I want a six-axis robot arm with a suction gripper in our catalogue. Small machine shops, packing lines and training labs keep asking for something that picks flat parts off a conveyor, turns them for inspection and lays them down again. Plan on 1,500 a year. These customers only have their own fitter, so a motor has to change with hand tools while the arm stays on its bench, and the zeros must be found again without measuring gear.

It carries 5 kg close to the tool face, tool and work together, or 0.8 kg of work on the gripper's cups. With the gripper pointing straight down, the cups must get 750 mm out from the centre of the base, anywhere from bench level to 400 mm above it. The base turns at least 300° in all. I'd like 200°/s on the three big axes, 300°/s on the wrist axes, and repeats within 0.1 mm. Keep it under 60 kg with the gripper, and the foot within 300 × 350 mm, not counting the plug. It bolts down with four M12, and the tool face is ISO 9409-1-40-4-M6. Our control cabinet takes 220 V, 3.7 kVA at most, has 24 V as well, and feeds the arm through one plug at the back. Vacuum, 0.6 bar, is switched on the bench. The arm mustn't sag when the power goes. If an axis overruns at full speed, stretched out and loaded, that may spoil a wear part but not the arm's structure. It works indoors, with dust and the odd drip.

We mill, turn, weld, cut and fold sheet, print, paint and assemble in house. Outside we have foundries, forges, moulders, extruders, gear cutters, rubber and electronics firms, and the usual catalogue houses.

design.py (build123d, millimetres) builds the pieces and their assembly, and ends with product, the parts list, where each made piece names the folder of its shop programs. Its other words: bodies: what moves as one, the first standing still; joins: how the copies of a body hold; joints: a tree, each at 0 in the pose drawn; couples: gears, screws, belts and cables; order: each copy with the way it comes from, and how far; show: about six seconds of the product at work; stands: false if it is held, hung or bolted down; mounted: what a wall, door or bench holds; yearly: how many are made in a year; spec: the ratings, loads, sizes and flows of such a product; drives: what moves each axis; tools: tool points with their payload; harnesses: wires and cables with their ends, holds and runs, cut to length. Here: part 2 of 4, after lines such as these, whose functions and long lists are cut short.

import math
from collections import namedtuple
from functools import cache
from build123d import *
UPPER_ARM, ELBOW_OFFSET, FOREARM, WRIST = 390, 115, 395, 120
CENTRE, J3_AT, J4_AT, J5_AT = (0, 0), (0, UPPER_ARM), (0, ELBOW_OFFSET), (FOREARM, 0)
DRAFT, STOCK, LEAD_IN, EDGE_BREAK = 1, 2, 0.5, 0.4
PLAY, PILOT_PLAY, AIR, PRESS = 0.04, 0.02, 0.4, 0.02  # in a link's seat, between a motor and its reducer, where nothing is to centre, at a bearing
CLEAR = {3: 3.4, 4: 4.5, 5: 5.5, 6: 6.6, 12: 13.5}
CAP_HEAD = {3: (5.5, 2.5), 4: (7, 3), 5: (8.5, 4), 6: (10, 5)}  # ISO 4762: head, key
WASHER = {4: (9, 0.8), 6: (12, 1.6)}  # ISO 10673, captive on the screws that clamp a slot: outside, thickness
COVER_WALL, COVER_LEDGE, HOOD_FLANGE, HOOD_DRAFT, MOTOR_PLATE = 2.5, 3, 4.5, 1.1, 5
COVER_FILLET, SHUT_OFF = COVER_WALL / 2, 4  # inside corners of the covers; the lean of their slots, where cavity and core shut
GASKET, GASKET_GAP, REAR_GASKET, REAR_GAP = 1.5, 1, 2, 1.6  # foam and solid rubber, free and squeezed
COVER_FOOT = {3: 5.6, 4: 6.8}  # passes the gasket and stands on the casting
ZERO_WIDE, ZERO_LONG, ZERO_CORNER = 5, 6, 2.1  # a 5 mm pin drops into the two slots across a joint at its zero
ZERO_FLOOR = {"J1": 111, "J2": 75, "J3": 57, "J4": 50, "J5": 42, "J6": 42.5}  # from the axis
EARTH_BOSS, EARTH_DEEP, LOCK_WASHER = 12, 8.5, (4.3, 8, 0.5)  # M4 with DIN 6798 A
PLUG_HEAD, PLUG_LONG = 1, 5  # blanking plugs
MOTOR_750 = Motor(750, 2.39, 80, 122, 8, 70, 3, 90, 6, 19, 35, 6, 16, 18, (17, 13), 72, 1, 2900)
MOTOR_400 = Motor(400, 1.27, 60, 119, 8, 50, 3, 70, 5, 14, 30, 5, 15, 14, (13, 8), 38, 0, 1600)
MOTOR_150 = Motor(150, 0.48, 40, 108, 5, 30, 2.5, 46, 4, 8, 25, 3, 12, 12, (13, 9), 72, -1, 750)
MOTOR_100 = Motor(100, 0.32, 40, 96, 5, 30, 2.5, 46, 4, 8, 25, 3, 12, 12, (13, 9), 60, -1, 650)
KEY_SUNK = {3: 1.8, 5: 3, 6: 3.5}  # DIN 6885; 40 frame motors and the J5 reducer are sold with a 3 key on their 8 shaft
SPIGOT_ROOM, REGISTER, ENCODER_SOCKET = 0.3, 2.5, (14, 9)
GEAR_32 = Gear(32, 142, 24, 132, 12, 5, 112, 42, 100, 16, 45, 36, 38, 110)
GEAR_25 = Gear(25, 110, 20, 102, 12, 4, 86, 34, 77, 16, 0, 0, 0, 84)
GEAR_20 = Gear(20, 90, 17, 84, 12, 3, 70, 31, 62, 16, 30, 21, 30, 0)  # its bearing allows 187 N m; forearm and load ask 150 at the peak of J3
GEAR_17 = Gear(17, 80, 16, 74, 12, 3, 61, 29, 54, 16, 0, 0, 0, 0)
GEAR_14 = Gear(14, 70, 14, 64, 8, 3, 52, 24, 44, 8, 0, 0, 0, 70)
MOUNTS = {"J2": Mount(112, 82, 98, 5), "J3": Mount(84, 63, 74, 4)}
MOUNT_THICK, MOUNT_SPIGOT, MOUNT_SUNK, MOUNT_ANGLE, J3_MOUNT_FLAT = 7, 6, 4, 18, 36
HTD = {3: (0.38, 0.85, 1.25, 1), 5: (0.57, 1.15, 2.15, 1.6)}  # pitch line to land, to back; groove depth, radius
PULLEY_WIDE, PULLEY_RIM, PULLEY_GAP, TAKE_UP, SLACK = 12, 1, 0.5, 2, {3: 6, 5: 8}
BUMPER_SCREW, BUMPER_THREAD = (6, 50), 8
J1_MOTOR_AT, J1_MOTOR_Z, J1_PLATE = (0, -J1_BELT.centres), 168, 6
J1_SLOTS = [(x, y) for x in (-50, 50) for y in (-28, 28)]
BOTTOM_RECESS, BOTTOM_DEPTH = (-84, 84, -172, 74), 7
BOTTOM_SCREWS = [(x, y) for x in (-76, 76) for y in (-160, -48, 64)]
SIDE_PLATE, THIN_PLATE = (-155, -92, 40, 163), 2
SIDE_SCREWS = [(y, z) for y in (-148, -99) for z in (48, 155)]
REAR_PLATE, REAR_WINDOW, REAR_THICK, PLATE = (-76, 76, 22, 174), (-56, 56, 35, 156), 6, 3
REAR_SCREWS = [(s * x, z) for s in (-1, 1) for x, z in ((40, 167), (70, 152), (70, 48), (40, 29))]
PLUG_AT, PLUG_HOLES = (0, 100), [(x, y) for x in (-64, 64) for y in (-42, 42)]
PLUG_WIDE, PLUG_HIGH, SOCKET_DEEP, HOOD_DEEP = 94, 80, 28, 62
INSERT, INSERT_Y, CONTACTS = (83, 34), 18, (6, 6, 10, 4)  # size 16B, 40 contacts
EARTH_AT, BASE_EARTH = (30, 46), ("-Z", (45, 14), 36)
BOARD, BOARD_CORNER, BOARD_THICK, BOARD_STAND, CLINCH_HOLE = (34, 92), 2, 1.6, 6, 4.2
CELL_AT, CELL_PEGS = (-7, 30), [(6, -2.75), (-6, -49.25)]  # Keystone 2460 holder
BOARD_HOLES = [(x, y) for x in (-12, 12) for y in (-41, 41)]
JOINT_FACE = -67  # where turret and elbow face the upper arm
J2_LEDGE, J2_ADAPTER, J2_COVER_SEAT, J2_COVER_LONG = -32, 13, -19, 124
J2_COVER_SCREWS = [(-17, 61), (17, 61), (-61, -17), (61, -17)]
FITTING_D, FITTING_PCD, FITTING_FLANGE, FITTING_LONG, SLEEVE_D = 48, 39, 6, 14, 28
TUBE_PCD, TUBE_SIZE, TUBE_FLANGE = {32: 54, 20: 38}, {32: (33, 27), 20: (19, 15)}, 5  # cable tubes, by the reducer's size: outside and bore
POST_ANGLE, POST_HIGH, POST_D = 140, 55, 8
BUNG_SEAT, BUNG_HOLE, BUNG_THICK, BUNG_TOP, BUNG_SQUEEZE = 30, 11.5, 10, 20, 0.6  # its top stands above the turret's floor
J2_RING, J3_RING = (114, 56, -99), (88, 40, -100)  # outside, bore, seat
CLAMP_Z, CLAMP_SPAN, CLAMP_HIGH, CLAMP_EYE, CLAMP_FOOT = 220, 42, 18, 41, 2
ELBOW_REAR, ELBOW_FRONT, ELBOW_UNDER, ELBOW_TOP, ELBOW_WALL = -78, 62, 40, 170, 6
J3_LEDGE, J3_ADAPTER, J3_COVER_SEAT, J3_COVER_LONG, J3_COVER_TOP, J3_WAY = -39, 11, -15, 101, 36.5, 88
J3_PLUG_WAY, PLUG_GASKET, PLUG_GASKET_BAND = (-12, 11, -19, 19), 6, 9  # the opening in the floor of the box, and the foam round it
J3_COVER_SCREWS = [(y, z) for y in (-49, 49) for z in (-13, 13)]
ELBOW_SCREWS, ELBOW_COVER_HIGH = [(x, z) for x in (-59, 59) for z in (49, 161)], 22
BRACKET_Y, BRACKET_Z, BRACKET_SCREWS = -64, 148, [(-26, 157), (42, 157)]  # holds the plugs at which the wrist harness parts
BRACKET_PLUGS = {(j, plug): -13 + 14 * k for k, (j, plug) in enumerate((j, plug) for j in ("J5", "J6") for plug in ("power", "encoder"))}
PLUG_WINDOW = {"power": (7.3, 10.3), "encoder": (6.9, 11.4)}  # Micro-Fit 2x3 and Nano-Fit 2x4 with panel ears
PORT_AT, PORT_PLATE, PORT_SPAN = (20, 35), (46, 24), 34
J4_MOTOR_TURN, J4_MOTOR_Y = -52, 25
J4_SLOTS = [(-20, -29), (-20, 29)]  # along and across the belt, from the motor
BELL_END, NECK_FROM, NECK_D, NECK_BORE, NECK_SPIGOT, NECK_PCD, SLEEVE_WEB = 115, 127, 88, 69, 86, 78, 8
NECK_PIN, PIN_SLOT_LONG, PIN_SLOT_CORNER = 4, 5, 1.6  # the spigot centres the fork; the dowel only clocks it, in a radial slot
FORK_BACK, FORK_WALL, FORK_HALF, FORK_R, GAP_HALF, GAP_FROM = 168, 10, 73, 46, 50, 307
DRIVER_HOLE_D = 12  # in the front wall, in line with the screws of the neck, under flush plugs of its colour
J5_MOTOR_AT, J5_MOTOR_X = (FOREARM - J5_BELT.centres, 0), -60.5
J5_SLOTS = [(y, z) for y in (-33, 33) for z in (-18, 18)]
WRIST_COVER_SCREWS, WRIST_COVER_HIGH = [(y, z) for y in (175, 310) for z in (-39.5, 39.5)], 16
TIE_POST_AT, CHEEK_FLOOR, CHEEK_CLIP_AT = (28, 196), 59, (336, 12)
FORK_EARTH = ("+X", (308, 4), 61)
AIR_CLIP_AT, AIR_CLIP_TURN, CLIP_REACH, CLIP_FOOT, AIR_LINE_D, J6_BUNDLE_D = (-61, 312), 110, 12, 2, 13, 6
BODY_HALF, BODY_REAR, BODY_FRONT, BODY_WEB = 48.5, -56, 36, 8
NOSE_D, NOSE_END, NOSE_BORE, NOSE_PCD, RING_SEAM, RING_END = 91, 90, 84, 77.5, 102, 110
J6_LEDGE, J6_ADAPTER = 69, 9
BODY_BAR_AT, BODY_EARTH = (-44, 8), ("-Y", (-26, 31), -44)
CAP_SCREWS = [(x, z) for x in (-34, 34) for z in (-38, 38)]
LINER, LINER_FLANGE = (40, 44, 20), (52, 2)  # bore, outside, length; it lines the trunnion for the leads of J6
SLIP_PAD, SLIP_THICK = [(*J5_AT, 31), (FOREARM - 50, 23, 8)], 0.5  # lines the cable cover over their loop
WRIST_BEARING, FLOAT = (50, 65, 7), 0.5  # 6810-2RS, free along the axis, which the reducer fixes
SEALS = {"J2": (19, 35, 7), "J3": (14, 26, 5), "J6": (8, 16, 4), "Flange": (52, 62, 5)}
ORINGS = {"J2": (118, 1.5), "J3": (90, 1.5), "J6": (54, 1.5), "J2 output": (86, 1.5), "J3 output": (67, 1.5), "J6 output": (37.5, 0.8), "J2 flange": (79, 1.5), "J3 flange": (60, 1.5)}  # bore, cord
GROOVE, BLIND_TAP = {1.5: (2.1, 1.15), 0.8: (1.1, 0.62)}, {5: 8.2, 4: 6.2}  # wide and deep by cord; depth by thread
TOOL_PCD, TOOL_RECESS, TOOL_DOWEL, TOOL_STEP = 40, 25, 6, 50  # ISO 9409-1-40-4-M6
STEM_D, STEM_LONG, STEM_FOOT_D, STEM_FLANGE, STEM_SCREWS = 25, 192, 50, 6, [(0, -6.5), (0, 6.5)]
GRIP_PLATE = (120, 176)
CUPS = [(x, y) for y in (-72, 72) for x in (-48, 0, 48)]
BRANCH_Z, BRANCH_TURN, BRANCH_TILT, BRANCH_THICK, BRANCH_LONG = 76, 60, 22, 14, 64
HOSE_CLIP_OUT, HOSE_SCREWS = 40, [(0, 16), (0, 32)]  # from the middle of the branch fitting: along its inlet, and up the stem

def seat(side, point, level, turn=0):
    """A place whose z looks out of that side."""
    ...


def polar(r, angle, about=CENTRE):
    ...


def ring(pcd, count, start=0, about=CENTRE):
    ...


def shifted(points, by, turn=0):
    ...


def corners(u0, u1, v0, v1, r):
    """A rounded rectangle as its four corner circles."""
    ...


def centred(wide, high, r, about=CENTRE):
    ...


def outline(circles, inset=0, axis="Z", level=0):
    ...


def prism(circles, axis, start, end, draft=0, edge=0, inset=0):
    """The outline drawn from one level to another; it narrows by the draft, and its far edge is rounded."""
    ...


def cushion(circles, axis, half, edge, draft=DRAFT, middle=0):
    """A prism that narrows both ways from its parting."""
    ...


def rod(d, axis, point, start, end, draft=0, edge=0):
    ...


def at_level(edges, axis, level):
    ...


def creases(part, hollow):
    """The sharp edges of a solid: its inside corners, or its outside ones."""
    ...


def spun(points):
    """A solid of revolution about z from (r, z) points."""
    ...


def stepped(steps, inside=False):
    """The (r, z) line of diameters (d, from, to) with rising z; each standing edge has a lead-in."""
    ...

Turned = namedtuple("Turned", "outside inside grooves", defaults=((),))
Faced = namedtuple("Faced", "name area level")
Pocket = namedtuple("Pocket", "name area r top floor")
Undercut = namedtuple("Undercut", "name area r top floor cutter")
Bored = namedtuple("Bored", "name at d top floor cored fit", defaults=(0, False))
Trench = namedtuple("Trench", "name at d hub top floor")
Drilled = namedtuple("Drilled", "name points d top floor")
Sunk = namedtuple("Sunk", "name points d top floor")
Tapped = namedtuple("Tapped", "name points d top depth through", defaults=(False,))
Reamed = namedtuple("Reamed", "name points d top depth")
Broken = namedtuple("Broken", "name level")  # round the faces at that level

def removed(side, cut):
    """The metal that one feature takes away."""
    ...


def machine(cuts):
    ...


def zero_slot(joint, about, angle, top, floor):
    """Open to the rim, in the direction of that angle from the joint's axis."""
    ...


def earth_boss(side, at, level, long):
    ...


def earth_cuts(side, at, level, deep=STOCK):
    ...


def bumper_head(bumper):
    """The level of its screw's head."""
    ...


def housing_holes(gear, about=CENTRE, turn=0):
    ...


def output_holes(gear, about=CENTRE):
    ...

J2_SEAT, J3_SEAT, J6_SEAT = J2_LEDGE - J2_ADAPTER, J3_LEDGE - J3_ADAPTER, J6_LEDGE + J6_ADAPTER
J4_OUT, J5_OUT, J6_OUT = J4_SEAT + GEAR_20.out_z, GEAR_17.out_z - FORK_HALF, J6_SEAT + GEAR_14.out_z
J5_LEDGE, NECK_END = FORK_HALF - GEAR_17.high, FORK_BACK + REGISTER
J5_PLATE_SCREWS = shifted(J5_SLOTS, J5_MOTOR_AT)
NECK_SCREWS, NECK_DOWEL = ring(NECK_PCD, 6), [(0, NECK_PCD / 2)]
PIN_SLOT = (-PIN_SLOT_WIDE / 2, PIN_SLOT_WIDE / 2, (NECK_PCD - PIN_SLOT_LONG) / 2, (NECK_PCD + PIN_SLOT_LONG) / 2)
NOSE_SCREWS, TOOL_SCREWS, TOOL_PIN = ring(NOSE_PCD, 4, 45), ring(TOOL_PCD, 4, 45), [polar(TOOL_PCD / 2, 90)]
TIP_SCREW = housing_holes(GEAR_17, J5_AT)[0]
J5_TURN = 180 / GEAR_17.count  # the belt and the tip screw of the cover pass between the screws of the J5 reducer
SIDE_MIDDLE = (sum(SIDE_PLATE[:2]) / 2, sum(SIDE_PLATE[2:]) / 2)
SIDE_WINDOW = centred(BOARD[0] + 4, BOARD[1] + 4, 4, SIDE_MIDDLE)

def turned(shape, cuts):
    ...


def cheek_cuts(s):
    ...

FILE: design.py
FORK_CUTS = {
    "-X": [
        *cheek_cuts(-1),
        Pocket("motor plate seat", (J5_MOTOR_AT[0] - 50, J5_MOTOR_AT[0] + 50, -30, 30), 7, -FORK_HALF, J5_MOTOR_X),
        Tapped("motor plate", J5_PLATE_SCREWS, 4, J5_MOTOR_X, 8, True),
    ],
    "+X": [*cheek_cuts(1), Tapped("harness clip", [CHEEK_CLIP_AT], 3, CHEEK_FLOOR, 5.5), *earth_cuts(*FORK_EARTH)],
    "-Y": [
        Faced("back face", (-FORK_HALF, FORK_HALF, -FORK_R, FORK_R), FORK_BACK),
        Bored("sleeve register", CENTRE, NECK_SPIGOT, FORK_BACK, NECK_END, 62, True),
        Bored("harness way", CENTRE, NECK_BORE, NECK_END, FORK_BACK + FORK_WALL + 3, 62),
        Undercut("seat of the screw heads", (-46, 46, -38, 38), 25, FORK_BACK + FORK_WALL, FORK_BACK + FORK_WALL + 5, 50),
        Drilled("sleeve", NECK_SCREWS, CLEAR[4], NECK_END, FORK_BACK + FORK_WALL),
        Pocket("dowel slot", PIN_SLOT, PIN_SLOT_CORNER, NECK_END, NECK_END + 4.5),
        Broken("back face", FORK_BACK),
    ],
    "+Y": [
        Sunk("plug seats", NECK_SCREWS, DRIVER_HOLE_D + 2.5, GAP_FROM + 1, GAP_FROM - PLUG_HEAD),
        Drilled("driver holes", NECK_SCREWS, DRIVER_HOLE_D, GAP_FROM - PLUG_HEAD, GAP_FROM - 11),
    ],
    "+Z": [
        Tapped("air line clip", [AIR_CLIP_AT], 4, FORK_R, 8),
        Pocket("J5 zero slot", (GAP_HALF - 3, GAP_HALF + ZERO_LONG, FOREARM - ZERO_WIDE / 2, FOREARM + ZERO_WIDE / 2), ZERO_CORNER, FORK_R + 1, ZERO_FLOOR["J5"]),
    ],
}


@cache
def fork_outside():
    half = FORK_HALF + STOCK
    with BuildPart() as fork:
        add(prism([(FORK_BACK - 20, 1 - FORK_R, 1), (*J5_AT, FORK_R), (FORK_BACK - 20, FORK_R - 1, 1)], "X", -100, 100))
        add(cushion(corners(-half, half, FORK_BACK - STOCK, 500, 2), "Z", 50, 0), mode=Mode.INTERSECT)
        add(cushion(corners(-GAP_HALF, GAP_HALF, GAP_FROM, 500, 4), "Z", 50, 0, -DRAFT), mode=Mode.SUBTRACT)
        fillet([e for e in creases(fork.part, False) if abs((e @ 0.5).X) < GAP_HALF + 2 and (e @ 0.5).Y > GAP_FROM - 5], 3)
    return fork.part


@cache
def fork_room():
    """The motor room, the cheek pockets and their openings"""
    back, front = FORK_BACK + FORK_WALL + STOCK, GAP_FROM - 6
    with BuildPart() as room:
        add(cushion(corners(back, front, 6 - FORK_R, FORK_R - 6, 5), "X", 58, 4, 0, 4))
        add(rod(8, "Z", TIE_POST_AT, -FORK_R, FORK_R), mode=Mode.SUBTRACT)  # the harness is tied to this post
        add(prism(corners(back + 4, FOREARM - 48, -33, 33, 8), "X", 100, CHEEK_FLOOR, edge=3))
        add(prism(corners(GAP_FROM, FOREARM, -14, 32, 8), "X", 100, CHEEK_FLOOR + 1, edge=3))
        add(prism(corners(back + 4, FOREARM - 48, -33, 33, 8), "X", -100, J5_MOTOR_X - STOCK, edge=2))
        add(prism(corners(J5_MOTOR_AT[0] - 24, J5_MOTOR_AT[0] + 27.5, -30.5, 30.5, 5), "X", -90, 0))
        add([rod(60, "X", J5_AT, -100, 100), *[rod(GEAR_17.d - 2 * STOCK, "X", J5_AT, s * 100, s * (J5_LEDGE + 1.5), edge=2) for s in (-1, 1)]])
        add(rod(NECK_BORE - 2 * STOCK, "Y", CENTRE, FORK_BACK - 30, back + 5))
        add(earth_boss(*FORK_EARTH, 4), mode=Mode.SUBTRACT)
    return room.part


def make_wrist_fork():
    with BuildPart() as fork:
        add(fork_outside())
        add(fork_room(), mode=Mode.SUBTRACT)
        machine(FORK_CUTS)
    return fork.part


# ---- Wrist body
BODY_CUTS = {
    "+X": [
        Faced("bearing side", (-FORK_R, FORK_R, -FORK_R, FORK_R), BODY_HALF),
        Bored("bearing seat", CENTRE, WRIST_BEARING[1] - PRESS, BODY_HALF, BODY_HALF - WRIST_BEARING[2], 54, True),
        Bored("way to the J5 screws", CENTRE, 61, BODY_HALF - WRIST_BEARING[2], J5_OUT + BODY_WEB),
        zero_slot("J5", CENTRE, 90, BODY_HALF, BODY_HALF - ZERO_LONG),
    ],
    "-X": [
        Faced("reducer side", (-FORK_R, FORK_R, -FORK_R, FORK_R), -BODY_HALF),
        Bored("J5 output seat", CENTRE, GEAR_17.out_d, -BODY_HALF, J5_OUT, 0, True),
        Drilled("J5 output", output_holes(GEAR_17), CLEAR[3], J5_OUT, J5_OUT + BODY_WEB),
    ],
    "-Y": [Faced("cap face", (-BODY_HALF, BODY_HALF, -FORK_R, FORK_R), BODY_REAR), Tapped("cap", CAP_SCREWS, 3, BODY_REAR, 8), *earth_cuts(*BODY_EARTH, BODY_EARTH[2] - BODY_REAR)],
    "+Y": [
        Faced("nose", (-FORK_R, FORK_R, -FORK_R, FORK_R), NOSE_END),
        Bored("J6 adapter seat", CENTRE, NOSE_BORE, NOSE_END, J6_LEDGE, 66, True),
        Tapped("nose ring", NOSE_SCREWS, 3, J6_LEDGE, 8.5),
    ],
}


@cache
def body_outside():
    side = BODY_HALF - 11
    with BuildPart() as body:
        plan = [(8 - side, BODY_REAR - 12, 10), (side - 8, BODY_REAR - 12, 10), (side, -10, 10), (side, BODY_FRONT - 10, 10), (-side, BODY_FRONT - 10, 10), (-side, -10, 10)]
        add(cushion(plan, "Z", FORK_R, 7))
        add(rod(2 * FORK_R - 3, "X", CENTRE, -60, 60))
        add(rod(NOSE_D, "Y", CENTRE, 15, NOSE_END + 10))
        add(cushion(corners(-BODY_HALF - STOCK, BODY_HALF + STOCK, BODY_REAR - STOCK, NOSE_END + STOCK, 2), "Z", 50, 0), mode=Mode.INTERSECT)
        fillet(creases(body.part, True), 3)
    return body.part


@cache
def body_room():
    """The room of the J6 motor, open at both ends"""
    with BuildPart() as room:
        add(prism(centred(68, 78, 15), "Y", BODY_REAR - 30, BODY_FRONT - 8, edge=4))
        add(cushion([(0, 0, 38)], "Y", 12.5, 3, 0, J6_LEDGE - 24))  # begins past the seats of the J5 screws
        add([rod(69, "Y", CENTRE, 0, NOSE_END), rod(55, "X", CENTRE, 0, BODY_HALF + 30)])
        add(rod(NOSE_BORE - 2 * STOCK, "Y", CENTRE, J6_LEDGE + STOCK, NOSE_END + 30))
        add(rod(7, "X", BODY_BAR_AT, -BODY_HALF, BODY_HALF), mode=Mode.SUBTRACT)  # the leads of J6 are tied to this bar
        add(earth_boss(*BODY_EARTH, 13), mode=Mode.SUBTRACT)
    return room.part


def make_wrist_body():
    with BuildPart() as body:
        add(body_outside())
        add(body_room(), mode=Mode.SUBTRACT)
        machine(BODY_CUTS)
    return body.part


# ---- Moulded covers: open side on z = 0
ELBOW_COVER = corners(JOINT_FACE + 0.5, -JOINT_FACE - 0.5, ELBOW_UNDER + 1, ELBOW_TOP - 1, 11)
ELBOW_NOTCHES = [((x, z), (math.copysign(1, x), math.copysign(1, z - ELBOW_OFFSET)), 5) for x, z in ELBOW_SCREWS]
WRIST_COVER = [(FORK_BACK + 9, 9 - FORK_R, 8), (*J5_AT, FORK_R - 1), (FORK_BACK + 9, FORK_R - 9, 8)]
WRIST_NOTCHES = [*[((y, z), (-1 if y < GAP_FROM else 0, math.copysign(1, z)), 3.6) for y, z in WRIST_COVER_SCREWS], (TIP_SCREW, (1, 0), 3.6)]
WRIST_CAP = centred(82, 2 * FORK_R - 1, 7)
ELBOW_LID, WRIST_LID = (ELBOW_COVER, ELBOW_COVER_HIGH, 10, ELBOW_NOTCHES, COVER_FILLET), (WRIST_COVER, WRIST_COVER_HIGH, 7, WRIST_NOTCHES, 0.8)
J2_COVER = [(-22, -31, 28), (22, -31, 28), (39, 39, 11), (-39, 39, 11)]
J3_COVER = corners(-37, 37, -42, J3_COVER_TOP, 7)


def notch(at, toward, r):
    return [(*at, r), (at[0] + 15 * toward[0], at[1] + 15 * toward[1], r + 13 * abs(toward[0] * toward[1]) + 1)]


def lid_body(shape, high, edge, notches, root, inset=0):
    """The outside of a lid with screw pockets in its rim, or with an inset its inside. root: the radius that a pocket has room for beside its screw's head."""
    with BuildPart() as lid:
        add(prism(shape, "Z", 0, high - inset, 2 * DRAFT, edge - inset, inset))
        for pocket in notches:
            room = prism(notch(*pocket), "Z", 0 if inset else COVER_LEDGE, high + 1, -2 * DRAFT, inset=-inset)
            add(room if inset else room.fillet(root, at_level(room.edges(), "Z", COVER_LEDGE)), mode=Mode.SUBTRACT)
        if inset:
            fillet([e for e in creases(lid.part, False) if (e @ 0.5).Z > 1], COVER_FILLET)
    return lid.part


def lid_feet(points, screw):
    return [rod(COVER_FOOT[screw], "Z", at, 0, -GASKET_GAP, 2 * DRAFT) for at in points]


def lid(shape, high, edge, notches, root, screw):
    points = [at for at, _, _ in notches]
    with BuildPart() as cover:
        add(lid_body(shape, high, edge, notches, root))
        add(lid_body(shape, high, edge, notches, root, COVER_WALL), mode=Mode.SUBTRACT)
        add(lid_feet(points, screw))
        with BuildSketch(Plane.XY.offset(-GASKET_GAP)):
            with Locations(*points):
                Circle(CLEAR[screw] / 2)
        extrude(amount=GASKET_GAP + COVER_LEDGE, mode=Mode.SUBTRACT)
    return cover.part


def make_elbow_cover():
    return lid(*ELBOW_LID, 4)


def make_wrist_cover():
    return lid(*WRIST_LID, 3)


J2_COVER_SLOT, J3_COVER_SLOT = (36, 44, -110, -52), (34, 24, 30, 80)  # wide at the top, high, from y to y
J3_COVER_FLANGE = [(-25, -38, 10), (25, -38, 10), (33, -34, 8), (49, -13, 8), (49, 13, 8), (31, 27, 8), (-31, 27, 8), (-49, 13, 8), (-49, -13, 8), (-33, -34, 8)]
J2_HOOD, J3_HOOD = (J2_COVER, J2_COVER_LONG, [(0, 0, 69)]), (J3_COVER, J3_COVER_LONG, J3_COVER_FLANGE)


def cover_slot(wide, high, y0, y1):
    r = 4
    top, foot = wide / 2 - r, wide / 2 - r + high * math.tan(math.radians(SHUT_OFF))
    return prism([(-foot, -r, r), (foot, -r, r), (top, high - r, r), (-top, high - r, r)], "Y", y0, y1)


def hood_bodies(shape, long, flange):
    """The outside and the inside of a motor cover."""
    hood = prism(shape, "Z", 0, long, HOOD_DRAFT, 4)
    with BuildPart() as outside:
        add([hood, prism(flange, "Z", 0, HOOD_FLANGE, inset=-10)])
        fillet(creases(outside.part, True), COVER_FILLET)
        add(prism(flange, "Z", 0, 2 * HOOD_FLANGE, 2 * DRAFT), mode=Mode.INTERSECT)
        add(hood)
    return outside.part, prism(shape, "Z", 0, long - COVER_WALL, HOOD_DRAFT, 1.5, COVER_WALL)


def motor_cover(sizes, slot, screws, feet=()):
    outside, inside = hood_bodies(*sizes)
    with BuildPart() as cover:
        add([outside, *feet])
        add([inside, cover_slot(*slot)], mode=Mode.SUBTRACT)
        with BuildSketch():
            with Locations(*screws):
                Circle(CLEAR[4] / 2)
        extrude(amount=HOOD_FLANGE, both=True, mode=Mode.SUBTRACT)
    return cover.part


def make_j2_motor_cover():
    return motor_cover(J2_HOOD, J2_COVER_SLOT, J2_COVER_SCREWS)


def make_j3_motor_cover():
    return motor_cover(J3_HOOD, J3_COVER_SLOT, J3_COVER_SCREWS, lid_feet(J3_COVER_SCREWS, 4))


# ---- Turned pieces
def flipped(points):
    return [(u, -v) for u, v in points]


def motor_holes(motor):
    return ring(motor.pcd, 4, 45)


def spline_bore(gear):
    return math.ceil(gear.size * 2.54)


def oring_groove(name, level):
    bore, cord = ORINGS[name]
    wide, deep = GROOVE[cord]
    return Trench("O-ring groove", CENTRE, bore + cord + wide, bore + cord - wide, level, level - deep)


def shaft_way(joint, motor, thick):
    """The bores for the spigot of a 40, 60 or 80 frame servo motor, its shaft and the shaft seal, whose lip runs short of the keyway."""
    (_, seal_d, seal_wide), deep = SEALS[joint], motor.spigot_high + SPIGOT_ROOM
    return [(motor.spigot, 0, deep), (motor.shaft + 4, deep, thick - seal_wide), (seal_d, thick - seal_wide, thick)]


def mount_holes(joint):
    """Beside the motor's two free sides, where a straight driver passes."""
    return [polar(MOUNTS[joint].pcd / 2, side + s * MOUNT_ANGLE) for side in (0, 180) for s in (-1, 1)]


def adapter(joint, gear, thick):
    """A ring with a spigot in the reducer."""
    mount, top = MOUNTS[joint], thick + REGISTER
    shape = Turned([(gear.d - AIR, 0, thick), (gear.pilot - PILOT_PLAY, thick, top)], [(mount.d + AIR, 0, MOUNT_SUNK), (mount.throat, MOUNT_SUNK, top)])
    return shape, {
        "+Z": [oring_groove(joint, thick), Drilled("reducer", housing_holes(gear), CLEAR[gear.screw], thick, 0)],
        "-Z": [Tapped("motor flange", mount_holes(joint), mount.screw, MOUNT_SUNK, BLIND_TAP[mount.screw])],
    }


def motor_flange(joint, motor, more=()):
    """It carries the shaft seal, and an O-ring on its spigot"""
    mount, (wide, deep) = MOUNTS[joint], GROOVE[ORINGS[f"{joint} flange"][1]]
    outside = [(mount.d, 0, MOUNT_THICK), (mount.throat - PLAY, MOUNT_THICK, MOUNT_END)]
    shape = Turned(outside, shaft_way(joint, motor, MOUNT_END), [(mount.throat - 2 * deep, MOUNT_GROOVE - wide / 2, MOUNT_GROOVE + wide / 2)])
    return shape, {"-Z": [Drilled("adapter", mount_holes(joint), CLEAR[mount.screw], 0, MOUNT_THICK), Tapped("motor", motor_holes(motor), motor.screw, 0, MOUNT_THICK, True)], **dict(more)}


def tube_holes(gear):
    return ring(TUBE_PCD[gear.size], 3, POST_ANGLE + 60)


def lid_holes(gear):
    return tube_holes(gear) + [POST_AT] * (gear is GEAR_32)


def output_eye(gear):
    return gear.shaft + 1


def cable_tube(gear):
    """Lines the spinning bore of a hollow reducer, centred by a spigot in the output's eye. At J1 a collar holds the bung, and the tie post passes the flange to stand on the steel."""
    end, (d, bore) = -gear.out_z - gear.tail - 9, TUBE_SIZE[gear.size]
    outside = [(d, end, -REGISTER), (output_eye(gear) - PLAY, -REGISTER, 0), (TUBE_PCD[gear.size] + 4 * gear.screw - 4, 0, TUBE_FLANGE)]
    holes = [Drilled("flange", tube_holes(gear), CLEAR[gear.screw], TUBE_FLANGE, 0)]
    if gear is not GEAR_32:
        return Turned(outside, [(bore, end, TUBE_FLANGE)]), {"+Z": holes}
    shape = Turned([*outside, (BUNG_SEAT + 6, TUBE_FLANGE, BUNG_TOP)], [(bore, end, BUNG_TOP - BUNG_THICK), (BUNG_SEAT, BUNG_TOP - BUNG_THICK, BUNG_TOP)])
    return shape, {"+Z": [*holes, Drilled("tie post", [POST_AT], POST_D + 1, TUBE_FLANGE, 0)]}


MOUNT_END, MOUNT_GROOVE, MOUNT_PROUD = MOUNT_THICK + MOUNT_SPIGOT, MOUNT_THICK + MOUNT_SPIGOT / 2, MOUNT_THICK - MOUNT_SUNK
POST_AT = polar(TUBE_PCD[GEAR_32.size] / 2, POST_ANGLE)
J2_DISC, J3_DISC = adapter("J2", GEAR_32, J2_ADAPTER), adapter("J3", GEAR_25, J3_ADAPTER)
J2_FLANGE = motor_flange("J2", MOTOR_750)
J3_FLANGE = motor_flange("J3", MOTOR_400, {"+Y": [Faced("flat that passes the elbow box", (-25, 25, 0, MOUNT_THICK), J3_MOUNT_FLAT)]})
J6_DISC = (  # a rim centres it on the reducer; the motor's holes are blind, so no grease passes
    Turned([(NOSE_BORE - PLAY, 0, J6_ADAPTER + REGISTER)], [*shaft_way("J6", MOTOR_100, J6_ADAPTER), (GEAR_14.pilot, J6_ADAPTER, J6_ADAPTER + REGISTER)]),
    {
        "+Z": [oring_groove("J6", J6_ADAPTER), Drilled("nose ring", NOSE_SCREWS, CLEAR[3], J6_ADAPTER + REGISTER, 0), Tapped("reducer", housing_holes(GEAR_14), 3, J6_ADAPTER, J6_ADAPTER, True)],
        "-Z": [Tapped("motor", motor_holes(MOTOR_100), MOTOR_100.screw, 0, BLIND_TAP[MOTOR_100.screw])],
    },
)
J1_TUBE, J4_TUBE = cable_tube(GEAR_32), cable_tube(GEAR_20)
SEAL_SEAT, RING_SCREW_SEAT, FLANGE_SCREW_SEAT, TOOL_RIM = RING_END - SEALS["Flange"][2], RING_END - 3.5, WRIST - 4, WRIST - 5
NOSE_RING = (
    Turned([(NOSE_BORE - PLAY, J6_SEAT + REGISTER, NOSE_END + 0.3), (NOSE_D, NOSE_END + 0.3, RING_END)], [(GEAR_14.d + 1, J6_SEAT + REGISTER, J6_OUT - 4), (GEAR_14.out_d + 4, J6_OUT - 4, SEAL_SEAT), (SEALS["Flange"][1], SEAL_SEAT, RING_END)], [(NOSE_D - 1.2, RING_SEAM - 1, RING_SEAM)]),
    {"+Z": [Sunk("screw heads", NOSE_SCREWS, 6.5, RING_END, RING_SCREW_SEAT), Drilled("screws", NOSE_SCREWS, CLEAR[3], RING_SCREW_SEAT, J6_SEAT + REGISTER), zero_slot("J6", CENTRE, 0, RING_END, RING_END - ZERO_LONG)]},
)
TOOL_FLANGE = (  # ISO 9409-1-40-4-M6
    Turned([(spline_bore(GEAR_14) - PLAY, J6_OUT - 2, J6_OUT), (SEALS["Flange"][0], J6_OUT, RING_END + 0.5), (NOSE_D, RING_END + 0.5, TOOL_RIM), (TOOL_STEP, TOOL_RIM, WRIST)], [(TOOL_RECESS, J6_OUT - 2, J6_OUT + 2), (0, J6_OUT + 2, WRIST - 4), (TOOL_RECESS, WRIST - 4, WRIST)]),
    {"+Z": [Sunk("screw heads", output_holes(GEAR_14), 6.5, WRIST, FLANGE_SCREW_SEAT), Sunk("their ways out through the step", output_holes(GEAR_14._replace(out_pcd=TOOL_STEP)), 6.5, WRIST, FLANGE_SCREW_SEAT), Drilled("J6 output", output_holes(GEAR_14), CLEAR[3], FLANGE_SCREW_SEAT, J6_OUT), Tapped("tool", TOOL_SCREWS, 6, WRIST, 10), Reamed("dowel", TOOL_PIN, TOOL_DOWEL, WRIST, 6), zero_slot("J6", CENTRE, 0, TOOL_RIM, RING_END)]},
)
BEARING_SEAT, TRUNNION_FACE = BODY_HALF - WRIST_BEARING[2], J5_LEDGE + 4
LINER_SEAT = TRUNNION_FACE - LINER_FLANGE[1]
TRUNNION = (  # it finds its place in the bearing before its screws are tightened
    Turned([(WRIST_BEARING[0] - PLAY, BEARING_SEAT, BODY_HALF + FLOAT), (WRIST_BEARING[0] + 4, BODY_HALF + FLOAT, J5_LEDGE), (GEAR_17.d, J5_LEDGE, TRUNNION_FACE)], [(LINER[1] - 2 * PRESS, BEARING_SEAT, LINER_SEAT), (LINER_FLANGE[0] + AIR, LINER_SEAT, TRUNNION_FACE)]),
    {"+Z": [Drilled("flange", housing_holes(GEAR_17)[::2], CLEAR[3], TRUNNION_FACE, J5_LEDGE)]},
)
BRANCH_SEAT = STEM_D / 2 - 2
HOSE_CLIP_AT = shifted([(-HOSE_CLIP_OUT, CLIP_REACH)], CENTRE, -BRANCH_TILT)[0]
STEM = (
    Turned([(TOOL_RECESS - PLAY, -3, 0), (STEM_FOOT_D, 0, STEM_FLANGE), (STEM_D, STEM_FLANGE, STEM_LONG)], [(0, -3, STEM_LONG)]),
    {
        "-Z": [Drilled("flange", shifted(TOOL_SCREWS, CENTRE, -BRANCH_TURN), CLEAR[6], 0, STEM_FLANGE), Sunk("dowel", shifted(TOOL_PIN, CENTRE, -BRANCH_TURN), TOOL_DOWEL + 0.1, 0, STEM_FLANGE - 1.5)],
        "+Z": [Tapped("plate", shifted(STEM_SCREWS, CENTRE, -BRANCH_TURN), 5, STEM_LONG, 11)],
        "+Y": [
            Pocket("seat", (-12, 12, BRANCH_Z - HOSE_SCREWS[1][1] - 9, BRANCH_Z + 7), 5, STEM_D / 2, BRANCH_SEAT),
            Tapped("branch fitting and hose bracket", [(x, BRANCH_Z - up) for x, up in (CENTRE, *HOSE_SCREWS)], 4, BRANCH_SEAT, 10),
        ],
    },
)


def make_j2_adapter():
    return turned(*J2_DISC)


def make_j3_adapter():
    return turned(*J3_DISC)


def make_j2_motor_flange():
    return turned(*J2_FLANGE)


def make_j3_motor_flange():
    return turned(*J3_FLANGE)


def make_j6_adapter():
    return turned(*J6_DISC)


def make_j1_cable_tube():
    return turned(*J1_TUBE)


def make_j4_cable_tube():
    return turned(*J4_TUBE)


def make_nose_ring():
    return turned(*NOSE_RING)


def make_tool_flange():
    return turned(*TOOL_FLANGE)


def make_trunnion():
    return turned(*TRUNNION)


def make_gripper_stem():
    return turned(*STEM)


# ---- Flat pieces: underside on z = 0
def flat(shape, thick, holes=(), window=None):
    """holes: pairs of diameter and points."""
    with BuildPart() as plate:
        with BuildSketch():
            add(Face(outline(shape)))
            if window:
                add(Face(outline(window)), mode=Mode.SUBTRACT)
            for d, points in holes:
                with Locations(*points):
                    Circle(d / 2, mode=Mode.SUBTRACT)
        extrude(amount=thick)
    return plate.part


def motor_plate(shape, thick, motor, slots, screw, away, slack):
    """Its slots let the motor go in by slack, so that the belt passes a pulley's flange, and out by TAKE_UP to tension it"""
    with BuildPart() as plate:
        add(flat(shape, thick, [(motor.spigot + 0.4, [CENTRE]), (motor.screw, motor_holes(motor))]))
        with BuildSketch():
            with Locations(*[polar((slack - TAKE_UP) / 2, away, at) for at in slots]):
                SlotCenterToCenter(slack + TAKE_UP, CLEAR[screw], rotation=away)
        extrude(amount=thick, mode=Mode.SUBTRACT)
    return plate.part

def make_j1_motor_plate():
    return motor_plate(corners(-61, 61, -48, 42, 8), J1_PLATE, MOTOR_750, J1_SLOTS, 6, 270, SLACK[5])


def make_j4_motor_plate():
    left, upper = slots = flipped(shifted(J4_SLOTS, CENTRE, J4_MOTOR_TURN))
    left_end, upper_end = (polar(SLACK[3], -J4_MOTOR_TURN, at) for at in slots)
    a, b = motor_holes(MOTOR_150)[:2]
    return motor_plate([(*a, 5.5), (*b, 5.5), (*left_end, 7.5), (*left, 8.5), (*upper, 8.5), (*upper_end, 7.5)], MOTOR_PLATE, MOTOR_150, slots, 4, -J4_MOTOR_TURN, SLACK[3])


def make_j5_motor_plate():
    return motor_plate(corners(-42, 46, -27, 27, 6), MOTOR_PLATE, MOTOR_150, J5_SLOTS, 4, 0, SLACK[3])


def make_j2_bolt_ring():
    return flat([(0, 0, J2_RING[0] / 2)], PLATE, [(J2_RING[1], [CENTRE]), (CLEAR[5], output_holes(GEAR_32))])


def make_j3_bolt_ring():
    return flat([(0, 0, J3_RING[0] / 2)], PLATE, [(J3_RING[1], [CENTRE]), (CLEAR[4], output_holes(GEAR_25))])


def make_bottom_plate():
    return flat([(u, v, r - 1) for u, v, r in corners(*BOTTOM_RECESS, 12)], THIN_PLATE, [(CLEAR[4], BOTTOM_SCREWS)])


def make_side_plate():
    return flat(corners(*SIDE_PLATE, 5), THIN_PLATE, [(CLEAR[4], SIDE_SCREWS)])


def make_battery_plate():
    return flat(corners(*SIDE_PLATE, 5), THIN_PLATE, [(CLEAR[4], SIDE_SCREWS), (CLINCH_HOLE, shifted(BOARD_HOLES, SIDE_MIDDLE))])


def make_rear_plate():
    return flat(corners(*REAR_PLATE, 5), REAR_THICK, [(CLEAR[4], REAR_SCREWS), (5, shifted(PLUG_HOLES, PLUG_AT)), (4, [EARTH_AT])], centred(PLUG_WIDE - 8, PLUG_HIGH - 8, 4, PLUG_AT))


def make_port_plate():
    return flat(centred(*PORT_PLATE, 4), THIN_PLATE, [(CLEAR[3], ring(PORT_SPAN, 2))])


def make_cable_cover():
    return flat(WRIST_COVER, PLATE, [(CLEAR[3], [*WRIST_COVER_SCREWS, TIP_SCREW])])


def make_wrist_cap():
    return flat(WRIST_CAP, PLATE, [(CLEAR[3], CAP_SCREWS)])


def make_gripper_plate():
    return flat(centred(*GRIP_PLATE, 4), PLATE, [(CLEAR[5], STEM_SCREWS), (8.4, CUPS)])


def make_hose_bracket():
    """Its clip holds the air line straight before the inlet of the branch fitting"""
    return flat([*[(*at, 6) for at in HOSE_SCREWS], (*HOSE_CLIP_AT, 7)], THIN_PLATE, [(CLEAR[4], HOSE_SCREWS), (CLEAR[4], [HOSE_CLIP_AT])])


def make_plug_bracket():
    (left, top), (right, _) = BRACKET_SCREWS
    with BuildPart() as bracket:
        add(flat(corners(left - 5, right + 5, BRACKET_Z - 9, top + 5, 3), THIN_PLATE, [(CLEAR[3], BRACKET_SCREWS)]))
        with BuildSketch():
            for (_, plug), x in BRACKET_PLUGS.items():
                with Locations((x, BRACKET_Z)):
                    RectangleRounded(*PLUG_WINDOW[plug], 0.3)
        extrude(amount=THIN_PLATE, mode=Mode.SUBTRACT)
    return bracket.part


def make_slip_pad():
    return flat(SLIP_PAD, SLIP_THICK)


def gasket(shape, band, screws, screw, hole=CLEAR):
    with BuildPart() as seal:
        with BuildSketch():
            add(Face(outline(shape)))
            add(Face(outline(shape, band)), mode=Mode.SUBTRACT)
            with Locations(*screws):
                Circle(CLEAR[screw] / 2 + 3.3)
                Circle(hole[screw] / 2, mode=Mode.SUBTRACT)
        extrude(amount=GASKET)
    return seal.part


def make_wrist_gasket():
    return gasket(WRIST_COVER, 4.5, [*WRIST_COVER_SCREWS, TIP_SCREW], 3, COVER_FOOT)


def make_cap_gasket():
    return gasket(WRIST_CAP, 6, CAP_SCREWS, 3)


def make_elbow_gasket():
    return gasket(ELBOW_COVER, 5.5, ELBOW_SCREWS, 4, COVER_FOOT)


def make_side_gasket():
    return flat(corners(*SIDE_PLATE, 5), GASKET, [(CLEAR[4], SIDE_SCREWS)], SIDE_WINDOW)


def make_port_gasket():
    return flat(centred(*PORT_PLATE, 4), GASKET, [(CLEAR[3], ring(PORT_SPAN, 2))])


def make_j3_cover_gasket():
    """Open at the top, where its ends rise to the box and meet the plug gasket"""
    shape = [(y, ELBOW_UNDER - 1 - r if z + r > J3_COVER_TOP - 2 else z, r) for y, z, r in J3_COVER_FLANGE]
    return flat(shape, GASKET, [(J3_WAY - 2, [CENTRE]), (COVER_FOOT[4], J3_COVER_SCREWS)])


def make_j3_plug_gasket():
    """Stuck on the J3 motor cover round its slot, it shuts the gap up to the floor of the elbow box"""
    _, end, left, right = J3_PLUG_WAY
    band = PLUG_GASKET_BAND
    with BuildPart() as seal:
        with BuildSketch():
            add(Face(outline(corners(-40, end + band, left - band, right + band, 8))))
            add(Face(outline(corners(-50, end, left, right, 3))), mode=Mode.SUBTRACT)
            split(bisect_by=Plane.YZ.offset(J3_COVER_SEAT + GASKET_GAP))
        extrude(amount=PLUG_GASKET)
    return seal.part


def make_cable_bung():
    """A grommet, opened at its slit and laid round the sleeved harness. Pressed into the J1 cable tube it shuts, grips the sleeve and keeps drips out of the base"""
    with BuildPart() as bung:
        with BuildSketch():
            Circle((BUNG_SEAT + BUNG_SQUEEZE) / 2)
            Circle(BUNG_HOLE / 2, mode=Mode.SUBTRACT)
            Rectangle(0.2, BUNG_SEAT, align=(Align.CENTER, Align.MIN), mode=Mode.SUBTRACT)
        extrude(amount=BUNG_THICK)
    return bung.part


def make_rear_gasket():
    return flat(corners(*REAR_PLATE, 5), REAR_GASKET, [(CLEAR[4], REAR_SCREWS)], corners(*REAR_WINDOW, 8))


def make_battery_board():
    return flat(centred(*BOARD, BOARD_CORNER), BOARD_THICK, [(3.2, BOARD_HOLES), (2.65, shifted(CELL_PEGS, CELL_AT))])


# ---- Servo motors: flange face on z = 0, shaft along +z, sockets on +y
def socket_size(motor, k):
    return motor.socket if k < 0 else (ENCODER_SOCKET[0], min(motor.socket[1], ENCODER_SOCKET[1]))


def socket_mouth(motor, k):
    """The mouth of the power (k = -1) or encoder (k = 1) socket, z out of it."""
    wide, high = socket_size(motor, k)
    x = k * (wide / 2 + 0.5)
    if motor.facing:
        return seat("+Z" if motor.facing > 0 else "-Z", (x, motor.frame / 2 + high / 2), -motor.mouth)
    return seat("+Y", (x, -motor.mouth), motor.frame / 2 + high)


def rotor_line(motor, gap=0):
    """Shaft, magnets, brake disc and encoder disc."""
    r, line = motor.shaft / 2 + gap / 10, []
    for size, start, end in ((0.26, 0.16, 0.52), (0.33, 0.68, 0.71), (0.24, 0.88, 0.9)):
        a, b, big = gap - start * motor.length, -gap - end * motor.length, size * motor.frame + gap
        line += [(r, a), (big, a), (big, b), (r, b)]
    return [(0, motor.reach), (r - 0.5, motor.reach), (r, motor.reach - 0.5), *line[:-1], (0, b)]


def end_screw(motor):
    return {19: 6, 14: 5, 8: 3}[motor.shaft]


def key_seat(motor, start):
    return seat("+X", (0, start + motor.key_length / 2), motor.shaft / 2 - KEY_SUNK[motor.key], 90)


@cache
def make_key(motor):
    with BuildPart() as key:
        with BuildSketch():
            SlotOverall(motor.key_length, motor.key)
        extrude(amount=motor.key)
    return key.part


@cache
def make_motor_case(motor):
    with BuildPart() as case:
        for start, end, less in ((0, 0.58, 0), (0.58, 0.59, 1.5), (0.59, 0.8, 0), (0.8, 1, 3)):  # stator, joint, brake, encoder cap
            with BuildSketch(Plane.XY.offset(-start * motor.length)):
                Rectangle(motor.frame - less, motor.frame - less)
                with PolarLocations(motor.pcd / 2 + 10, 4, 45):
                    SlotCenterToCenter(20, CAP_HEAD[motor.screw][0] + 2, mode=Mode.SUBTRACT)
            extrude(amount=(start - end) * motor.length)
        with BuildSketch():
            RectangleRounded(motor.frame, motor.frame, motor.frame / 11)
            with Locations(*motor_holes(motor)):
                Circle(CLEAR[motor.screw] / 2, mode=Mode.SUBTRACT)
        extrude(amount=-motor.flange)
        add(spun([(0, 0), *stepped([(motor.spigot - PILOT_PLAY, -1, motor.spigot_high)]), (0, motor.spigot_high)]))
        for k in (-1, 1):
            wide, high = socket_size(motor, k)
            across, deep = (high, 14) if motor.facing else (10, high)
            add(socket_mouth(motor, k) * prism(centred(wide, across + 0.4, 1), "Z", -deep, 0))
            add(socket_mouth(motor, k) * prism(centred(wide - 2.4, across - 1.6, 0.3), "Z", 2 - high, 0), mode=Mode.SUBTRACT)
        add(spun(rotor_line(motor, 0.4)), mode=Mode.SUBTRACT)
    return case.part


@cache
def make_motor_rotor(motor):
    with BuildPart() as rotor:
        add(spun(rotor_line(motor)))
        add(key_seat(motor, motor.key_from) * make_key(motor), mode=Mode.SUBTRACT)
        with Locations((0, 0, motor.reach)):
            Hole(end_screw(motor) / 2, 2.4 * end_screw(motor))
    return rotor.part


# ---- Strain wave units of the hat type: seat on z = 0, output toward +z. The input is a "hub" for a motor's shaft, a "hollow" shaft or a keyed "shaft".
# Their teeth, rollers, input bearings and own seals aren't drawn
GEAR_LID, GEAR_COVER, HUB_END = 6, 7, 2.5
SPARE_TAP, SPARE_DEEP = polar(GEAR_17.pcd / 2, -J5_TURN), 8  # a tapped hole between the bolt holes of the J5 unit, for the tip screw of the cover


def input_d(gear, kind):
    return gear.shaft if kind == "hollow" else MOTOR_150.shaft


def race(gear, r):
    return [(r, gear.high / 2 - 2), (r + 2.5, gear.high / 2 + 0.5), (r, gear.high / 2 + 3)]


def recess(gear, kind):
    """Depth of the pilot bore that takes an adapter's spigot."""
    return REGISTER + 0.5 if kind == "hub" and gear.pilot < gear.d else 0


def journal(gear):
    """The keyed end of an input shaft; a hollow one is stepped down to give the pulley a shoulder."""
    return MOTOR_150._replace(shaft=gear.shaft - 3) if gear.shaft else MOTOR_150


def pulley_level(gear):
    return 1 - gear.tail if gear.shaft else -PULLEY_WIDE - PULLEY_GAP


def input_key_seat(gear):
    return key_seat(journal(gear), pulley_level(gear) + (-0.2 if gear.shaft else 0.3))


def make_reducer_housing(gear, kind):
    """Outer ring of the crossed roller bearing, flexspline and input cover."""
    d, flex, inner = gear.d - (PILOT_PLAY if gear.pilot == gear.d else PLAY), spline_bore(gear) / 2 - 0.2, gear.out_d / 2 + 0.05
    top, shaft, sunk = gear.out_z - GEAR_LID - 0.5, input_d(gear, kind) / 2 + 0.05, recess(gear, kind)
    boss = [(shaft + 4, 1.5), (shaft + 4, 7), (shaft, 7)]
    mouth = [(gear.pilot / 2, sunk), (gear.pilot / 2, LEAD_IN), (gear.pilot / 2 + LEAD_IN, 0)] if sunk else []
    foot = {"hub": [(flex - 0.8, sunk), *mouth], "shaft": [(flex - 0.8, 1.5), *boss, (shaft, 0)], "hollow": [(flex - 0.8, 1.5), *boss, (shaft, -GEAR_COVER), (inner - 2, -GEAR_COVER), (inner - 2, 0)]}[kind]
    with BuildPart() as housing:
        add(spun([*stepped([(d, 0, gear.high)]), (inner, gear.high), *race(gear, inner)[::-1], (inner, sunk + 1.5), (flex, sunk + 1.5), (flex, top), (flex - 0.8, top), *foot]))
        with Locations(*housing_holes(gear)):
            Hole(CLEAR[gear.screw] / 2)
        if kind == "shaft":
            add(rod(gear.screw, "Z", SPARE_TAP, 0, SPARE_DEEP), mode=Mode.SUBTRACT)
    return housing.part


def make_reducer_output(gear, kind, oring=None):
    """Circular spline and inner ring of the crossed roller bearing."""
    r, bore, lid_z = (gear.out_d - PLAY) / 2, spline_bore(gear) / 2, gear.out_z - GEAR_LID
    eye, low = gear.shaft / 2 + 0.05, recess(gear, kind) + 2
    mouth = stepped([(2 * eye, lid_z, gear.out_z - REGISTER - 0.5), (output_eye(gear), gear.out_z - REGISTER - 0.5, gear.out_z)], True)[::-1]
    top = {"hub": [(bore, gear.out_z)], "shaft": [(0, gear.out_z), (0, lid_z), (bore, lid_z)], "hollow": [*mouth, (bore, lid_z)]}[kind]
    with BuildPart() as output:
        add(spun([(bore, low), (r, low), *race(gear, r), (r, gear.out_z - LEAD_IN), (r - LEAD_IN, gear.out_z), *top]))
        with Locations((0, 0, gear.out_z)):
            with Locations(*output_holes(gear)):
                Hole(gear.screw / 2, 3 * gear.screw)
            if kind == "hollow":
                with Locations(*lid_holes(gear)):
                    Hole(gear.screw / 2, GEAR_LID)
        if oring:
            add(removed("+Z", oring_groove(oring, gear.out_z)), mode=Mode.SUBTRACT)
    return output.part


def keyway(motor, start, end):
    return Solid.make_box(motor.shaft / 2 + motor.key - KEY_SUNK[motor.key] + 0.2, motor.key + 0.02, end - start, Plane((0, -motor.key / 2 - 0.01, start)))


def make_wave_generator(gear, kind, motor=MOTOR_150, set_back=0):
    """set_back: from the reducer's seat to the face of a coaxial motor."""
    top = gear.out_z - GEAR_LID - 1
    with BuildPart() as wave:
        add(rod(spline_bore(gear) - 2.1, "Z", CENTRE, top - 0.4 * gear.size, top))
        if kind == "hub":
            start, end = motor.key_from - 1 - set_back, motor.reach - set_back
            add(rod(2 * motor.shaft, "Z", CENTRE, start, max(top, end + HUB_END)))
            add([rod(motor.shaft + 0.02, "Z", CENTRE, start, end), keyway(motor, start, end), rod(motor.shaft + 2, "Z", CENTRE, end + HUB_END, gear.out_z)], mode=Mode.SUBTRACT)
            Hole(CLEAR[end_screw(motor)] / 2)
        elif kind == "hollow":
            shoulder, end = pulley_level(gear) + PULLEY_WIDE, gear.out_z - REGISTER - 1
            add(spun([(0, -gear.tail), *stepped([(journal(gear).shaft, -gear.tail, shoulder), (gear.shaft, shoulder, end)]), (0, end)]))
            Hole(gear.bore / 2)
        else:
            add(rod(motor.shaft, "Z", CENTRE, pulley_level(gear), top))
        if kind != "hub":
            add(input_key_seat(gear) * make_key(motor), mode=Mode.SUBTRACT)
    return wave.part


# ---- Belt stages, HTD 3M and 5M
def pitch_r(belt, teeth):
    return teeth * belt.pitch / (2 * math.pi)


def set_screw_d(belt):
    return 4 if belt.pitch == 5 else 3


@cache
def make_pulley(belt, teeth, on):
    """Keyed on a motor's or a reducer's shaft, with a set screw over the key."""
    land, _, deep, groove = HTD[belt.pitch]
    r = pitch_r(belt, teeth) - land
    with BuildPart() as pulley:
        with BuildSketch():
            Circle(r)
            with PolarLocations(r - deep + groove, teeth):
                Circle(groove, mode=Mode.SUBTRACT)
        extrude(amount=PULLEY_WIDE)
        with Locations((0, 0, PULLEY_RIM / 2), (0, 0, PULLEY_WIDE - PULLEY_RIM / 2)):
            Cylinder(r + 2, PULLEY_RIM)
        add(spun([(0, 0), *stepped([(on.shaft + PILOT_PLAY, 0, PULLEY_WIDE)], True), (0, PULLEY_WIDE)]), mode=Mode.SUBTRACT)
        add([keyway(on, 0, PULLEY_WIDE), rod(set_screw_d(belt), "X", (0, PULLEY_WIDE / 2), 0, r + 1)], mode=Mode.SUBTRACT)
    return pulley.part


def make_belt(belt):
    """Round the motor's pulley at the origin and the reducer's on +x."""
    land, back, deep, groove = HTD[belt.pitch]
    small, big = pitch_r(belt, belt.motor_teeth), pitch_r(belt, belt.gear_teeth)
    wheels, lean, sunk = [(0, 0, small), (belt.centres, 0, big)], math.asin((big - small) / belt.centres), land + deep - groove
    wrap, run, teeth = small * (math.pi / 2 - lean), belt.centres * math.cos(lean), set()
    for s in (k * belt.pitch for k in range(belt.teeth // 2 + 1)):
        if s < wrap:
            x, y = polar(small - sunk, 180 - math.degrees(s / small))
        elif s < wrap + run:
            x, y = polar(s - wrap, math.degrees(lean), polar(small - sunk, 90 + math.degrees(lean)))
        else:
            x, y = polar(big - sunk, math.degrees((belt.teeth * belt.pitch / 2 - s) / big), wheels[1])
        teeth |= {(x, round(y, 6)), (x, -round(y, 6))}
    with BuildPart() as band:
        with BuildSketch(Plane.XY.offset((PULLEY_WIDE - belt.width) / 2)):
            add(Face(outline(wheels, -back)))
            add(Face(outline(wheels, land)), mode=Mode.SUBTRACT)
            with Locations(*sorted(teeth)):
                Circle(groove - 0.08)
        extrude(amount=belt.width)
    return band.part


# ---- Standard parts
def hexagon(across_flats, start, end):
    return Solid.extrude(Face(Wire.make_polygon([(*p, start) for p in ring(across_flats / math.cos(math.pi / 6), 6)])), (0, 0, end - start))


@cache
def make_screw(standard, d, length):
    head, key = CAP_HEAD[d]
    lead = min(0.1 * d, 0.6)
    tip = [(0, -length), (d / 2 - lead, -length), (d / 2, lead - length), (d / 2, 0)]
    with BuildPart() as screw:
        if standard == "ISO4762":
            add(spun([*tip, (head / 2, 0), (head / 2, 0.9 * d), (0.45 * head, d), (0, d)]))
            add(hexagon(key, 0.45 * d, d), mode=Mode.SUBTRACT)
        elif standard == "ISO10644":
            outside, thick = WASHER[d]
            add([rod(outside, "Z", CENTRE, 0, thick), Pos(0, 0, thick) * make_screw("ISO4762", d, length)])
        elif standard == "ISO7380":
            with BuildSketch(Plane.XZ):
                with BuildLine():
                    Polyline((0.4 * d, 0.55 * d), (0, 0.55 * d), *tip, (0.95 * d, 0), (0.95 * d, 0.08 * d))
                    RadiusArc((0.4 * d, 0.55 * d), (0.95 * d, 0.08 * d), d)
                make_face()
            revolve(axis=Axis.Z)
            add(hexagon(d / 2 + 0.5, 0.15 * d, d), mode=Mode.SUBTRACT)
        else:
            add(spun([*tip, (0, 0)]))
            add(hexagon(d / 2, -length / 2, 0), mode=Mode.SUBTRACT)
    return screw.part


@cache
def make_bush(bore, d, high):
    with BuildPart() as bush:
        with BuildSketch():
            Circle(d / 2)
            Circle(bore / 2, mode=Mode.SUBTRACT)
        extrude(amount=high)
    return bush.part


@cache
def make_lock_washer():
    """Its teeth bite into the bare seat under an earth ring."""
    with BuildPart() as washer:
        add(make_bush(*LOCK_WASHER))
        with PolarLocations(LOCK_WASHER[1] / 2, 11):
            Box(2, 0.7, 2, mode=Mode.SUBTRACT)
    return washer.part


def make_dowel(d, length):
    return turned(Turned([(d, 0, length)], [(0, 0, length)]), {})


@cache
def make_nut(d, across_flats, high):
    with BuildPart() as nut:
        add(hexagon(across_flats, 0, high))
        Hole(d / 2)
    return nut.part


def make_standoff(d, across_flats, high, stud):
    with BuildPart() as standoff:
        add([hexagon(across_flats, 0, high), rod(d, "Z", CENTRE, -stud, 0)])
        with Locations((0, 0, high)):
            Hole(d / 2, 8)
    return standoff.part


def make_tie_post():
    """Round, so that no corner bears on the wires."""
    with BuildPart() as post:
        add([rod(POST_D, "Z", CENTRE, 0, POST_HIGH, edge=1), rod(5, "Z", CENTRE, -GEAR_LID, 0)])
        add(hexagon(4, POST_HIGH - 4, POST_HIGH), mode=Mode.SUBTRACT)
    return post.part


@cache
def make_plug(d):
    """Its head lies on z = 0; the rib is squeezed in the hole."""
    r = d / 2
    with BuildPart() as plug:
        add(spun([(0, 0), (r - 1.2, 0), (r - 1.2, -PLUG_LONG), (r - 0.4, -PLUG_LONG), (r + 0.04, 1.5 - PLUG_LONG), (r + 0.04, -1), (r - 0.1, 0), (r + 1, 0), (r + 1, PLUG_HEAD), (0, PLUG_HEAD)]))
    return plug.part


def make_oring(name):
    bore, cord = ORINGS[name]
    with BuildPart() as oring:
        Torus((bore + cord) / 2, cord / 2)
    return oring.part


def make_shaft_seal(bore, d, wide):
    r, big = bore / 2, d / 2 + 0.05
    with BuildPart() as seal:
        add(spun([(r + 0.6, 0), (big, 0), (big, wide), (big - 1, wide), (big - 1, 1.2), (r + 1.8, 1.2), (r + 1.4, wide - 0.6), (r + 0.4, wide - 0.6), (r - 0.1, wide - 1.4)]))
    return seal.part


def make_trunnion_liner():
    """The face of its flange lies on z = 0."""
    (bore, d, long), (flange, thick) = LINER, LINER_FLANGE
    with BuildPart() as liner:
        add([rod(d, "Z", CENTRE, 0, -long, edge=0.8), rod(flange, "Z", CENTRE, 0, -thick)])
        Hole(bore / 2)
        fillet(liner.faces().sort_by(Axis.Z)[-1].inner_wires()[0].edges(), 1.5)
    return liner.part


def make_bearing_ring(outer):
    bore, d, wide = WRIST_BEARING
    r = bore / 2 + 2.5 + 0.05 * outer
    edge = (d if outer else bore) / 2
    with BuildPart() as bearing:
        add(spun([(edge, 0), (r, 0), (r, wide / 2 - 1.5), (r + 1.5, wide / 2), (r, wide / 2 + 1.5), (r, wide), (edge, wide)]))
        chamfer([e for e in bearing.edges().filter_by(GeomType.CIRCLE) if abs(e.radius - edge) < 0.01], 0.3)
    return bearing.part


@cache
def make_bumper_core(bumper):
    """The hardened pin: its spigot takes the blow in a bored seat, and the screw only holds it on the seat's floor"""
    d, top, screw = bumper.pin - PLAY, bumper.high - 2, BUMPER_SCREW[0]
    with BuildPart() as core:
        add(turned(Turned([(d, -bumper.spigot, top)], [(0, -bumper.spigot, top)], [(d - 1.5, top - 4, top - 2)]), {}))  # the polyurethane is cast into the groove
        with Locations((0, 0, top)):
            CounterBoreHole(CLEAR[screw] / 2, CAP_HEAD[screw][0] / 2 + 0.5, top - bumper_head(bumper))
    return core.part


@cache
def make_bumper(bumper):
    with BuildPart() as buffer:
        add(rod(bumper.d, "Z", CENTRE, 0, bumper.high, edge=2))
        add(make_bumper_core(bumper), mode=Mode.SUBTRACT)
        Hole(CAP_HEAD[BUMPER_SCREW[0]][0] / 2 + 0.5)
    return buffer.part


@cache
def make_sleeve_fitting():
    with BuildPart() as fitting:
        add([rod(FITTING_D, "Z", CENTRE, 0, FITTING_FLANGE, edge=1), rod(SLEEVE_D + 4.5, "Z", CENTRE, 0, FITTING_LONG, edge=1)])
        Hole(SLEEVE_D / 2)
        with Locations(*ring(FITTING_PCD, 4, 45)):
            Hole(CLEAR[3] / 2)
    return fitting.part


def make_sleeve_clamp():
    with BuildPart() as clamp:
        add(flat(centred(CLAMP_SPAN + 8, 12, 3), CLAMP_FOOT, [(CLEAR[4], ring(CLAMP_SPAN, 2))]))
        add(prism([(0, CLAMP_HIGH, SLEEVE_D / 2 + 2), (-8, 1.5, 1), (8, 1.5, 1)], "Y", -5, 5))
        add(rod(AIR_LINE_D + 4, "Y", (0, CLAMP_EYE), -4, 4))
        add([rod(SLEEVE_D, "Y", (0, CLAMP_HIGH), -6, 6), rod(AIR_LINE_D, "Y", (0, CLAMP_EYE), -6, 6)], mode=Mode.SUBTRACT)
    return clamp.part


def clip_eye(d):
    return (0, CLIP_REACH, d / 2 + 1.3)


def make_clip(d, screw):
    with BuildPart() as clip:
        add(flat(corners(-5, 5, -5, CLIP_REACH, 2), CLIP_FOOT, [(CLEAR[screw], [CENTRE])]))
        add(rod(d + 2.4, "X", clip_eye(d)[1:], -4.5, 4.5))
        add(rod(d, "X", clip_eye(d)[1:], -6, 6), mode=Mode.SUBTRACT)
    return clip.part


# ---- Heavy-duty connector: z out of the rear plate
SOCKET_FLANGE, INSERT_FROM, INSERT_BACK = 5, 12, 52
PIN_FOOT, PIN_LONG, SHROUD_END, SHROUD_WALL = 26, 8, 36, 1.5
LEVER_Z, LEVER_WINDOW, LEVER_PITCH = 46, (25, 46), 33
PEG_D, PEG_HIGH = 6, 0.9  # the sprung levers snap over four pegs on the hood; their swing isn't drawn


def make_connector_socket():
    with BuildPart() as socket:
        add(flat(centred(138, 94, 6), SOCKET_FLANGE, [(CLEAR[5], PLUG_HOLES)]))
        add(prism(centred(PLUG_WIDE + 4, PLUG_HIGH + 4, 6), "Z", 0, SOCKET_DEEP))
        add(prism(centred(INSERT[0], INSERT[1] + 2 * INSERT_Y, 1), "Z", 0, SOCKET_DEEP), mode=Mode.SUBTRACT)
        for s in (-1, 1):  # locking levers, shut
            with BuildSketch(Plane.YZ.offset(s * (PLUG_WIDE / 2 + 0.3))):
                with Locations((0, LEVER_Z)):
                    RectangleRounded(PLUG_HIGH - 6, 68, 6)
                    with GridLocations(LEVER_PITCH, 0, 2, 1):
                        RectangleRounded(*LEVER_WINDOW, 4, mode=Mode.SUBTRACT)
            extrude(amount=s * 5)
    return socket.part


@cache
def make_connector_insert():
    """The pins, in a shroud: they are dead once the hood is off."""
    with BuildPart() as insert:
        add(prism(centred(*INSERT, 2), "Z", INSERT_FROM, SHROUD_END))
        add(prism(centred(*INSERT, 2), "Z", PIN_FOOT, SHROUD_END, inset=SHROUD_WALL), mode=Mode.SUBTRACT)
        with BuildSketch(Plane.XY.offset(PIN_FOOT)):
            with GridLocations(*CONTACTS):
                Circle(0.8)
        extrude(amount=PIN_LONG)
    return insert.part


@cache
def make_hood_insert():
    """The cabinet feeds this side, so it has the sockets, sunk in holes that no finger enters."""
    with BuildPart() as insert:
        add(prism(centred(*INSERT, 2), "Z", SHROUD_END, INSERT_BACK))
        add(prism(centred(*INSERT, 2), "Z", PIN_FOOT, SHROUD_END, inset=SHROUD_WALL + 0.2))
        add(prism(centred(PLUG_WIDE - 6, 20, 2), "Z", INSERT_BACK - 6, INSERT_BACK - 3))  # ears
        with BuildSketch(Plane.XY.offset(PIN_FOOT)):
            with GridLocations(*CONTACTS):
                Circle(0.85)
        extrude(amount=PIN_LONG + 2, mode=Mode.SUBTRACT)
    return insert.part
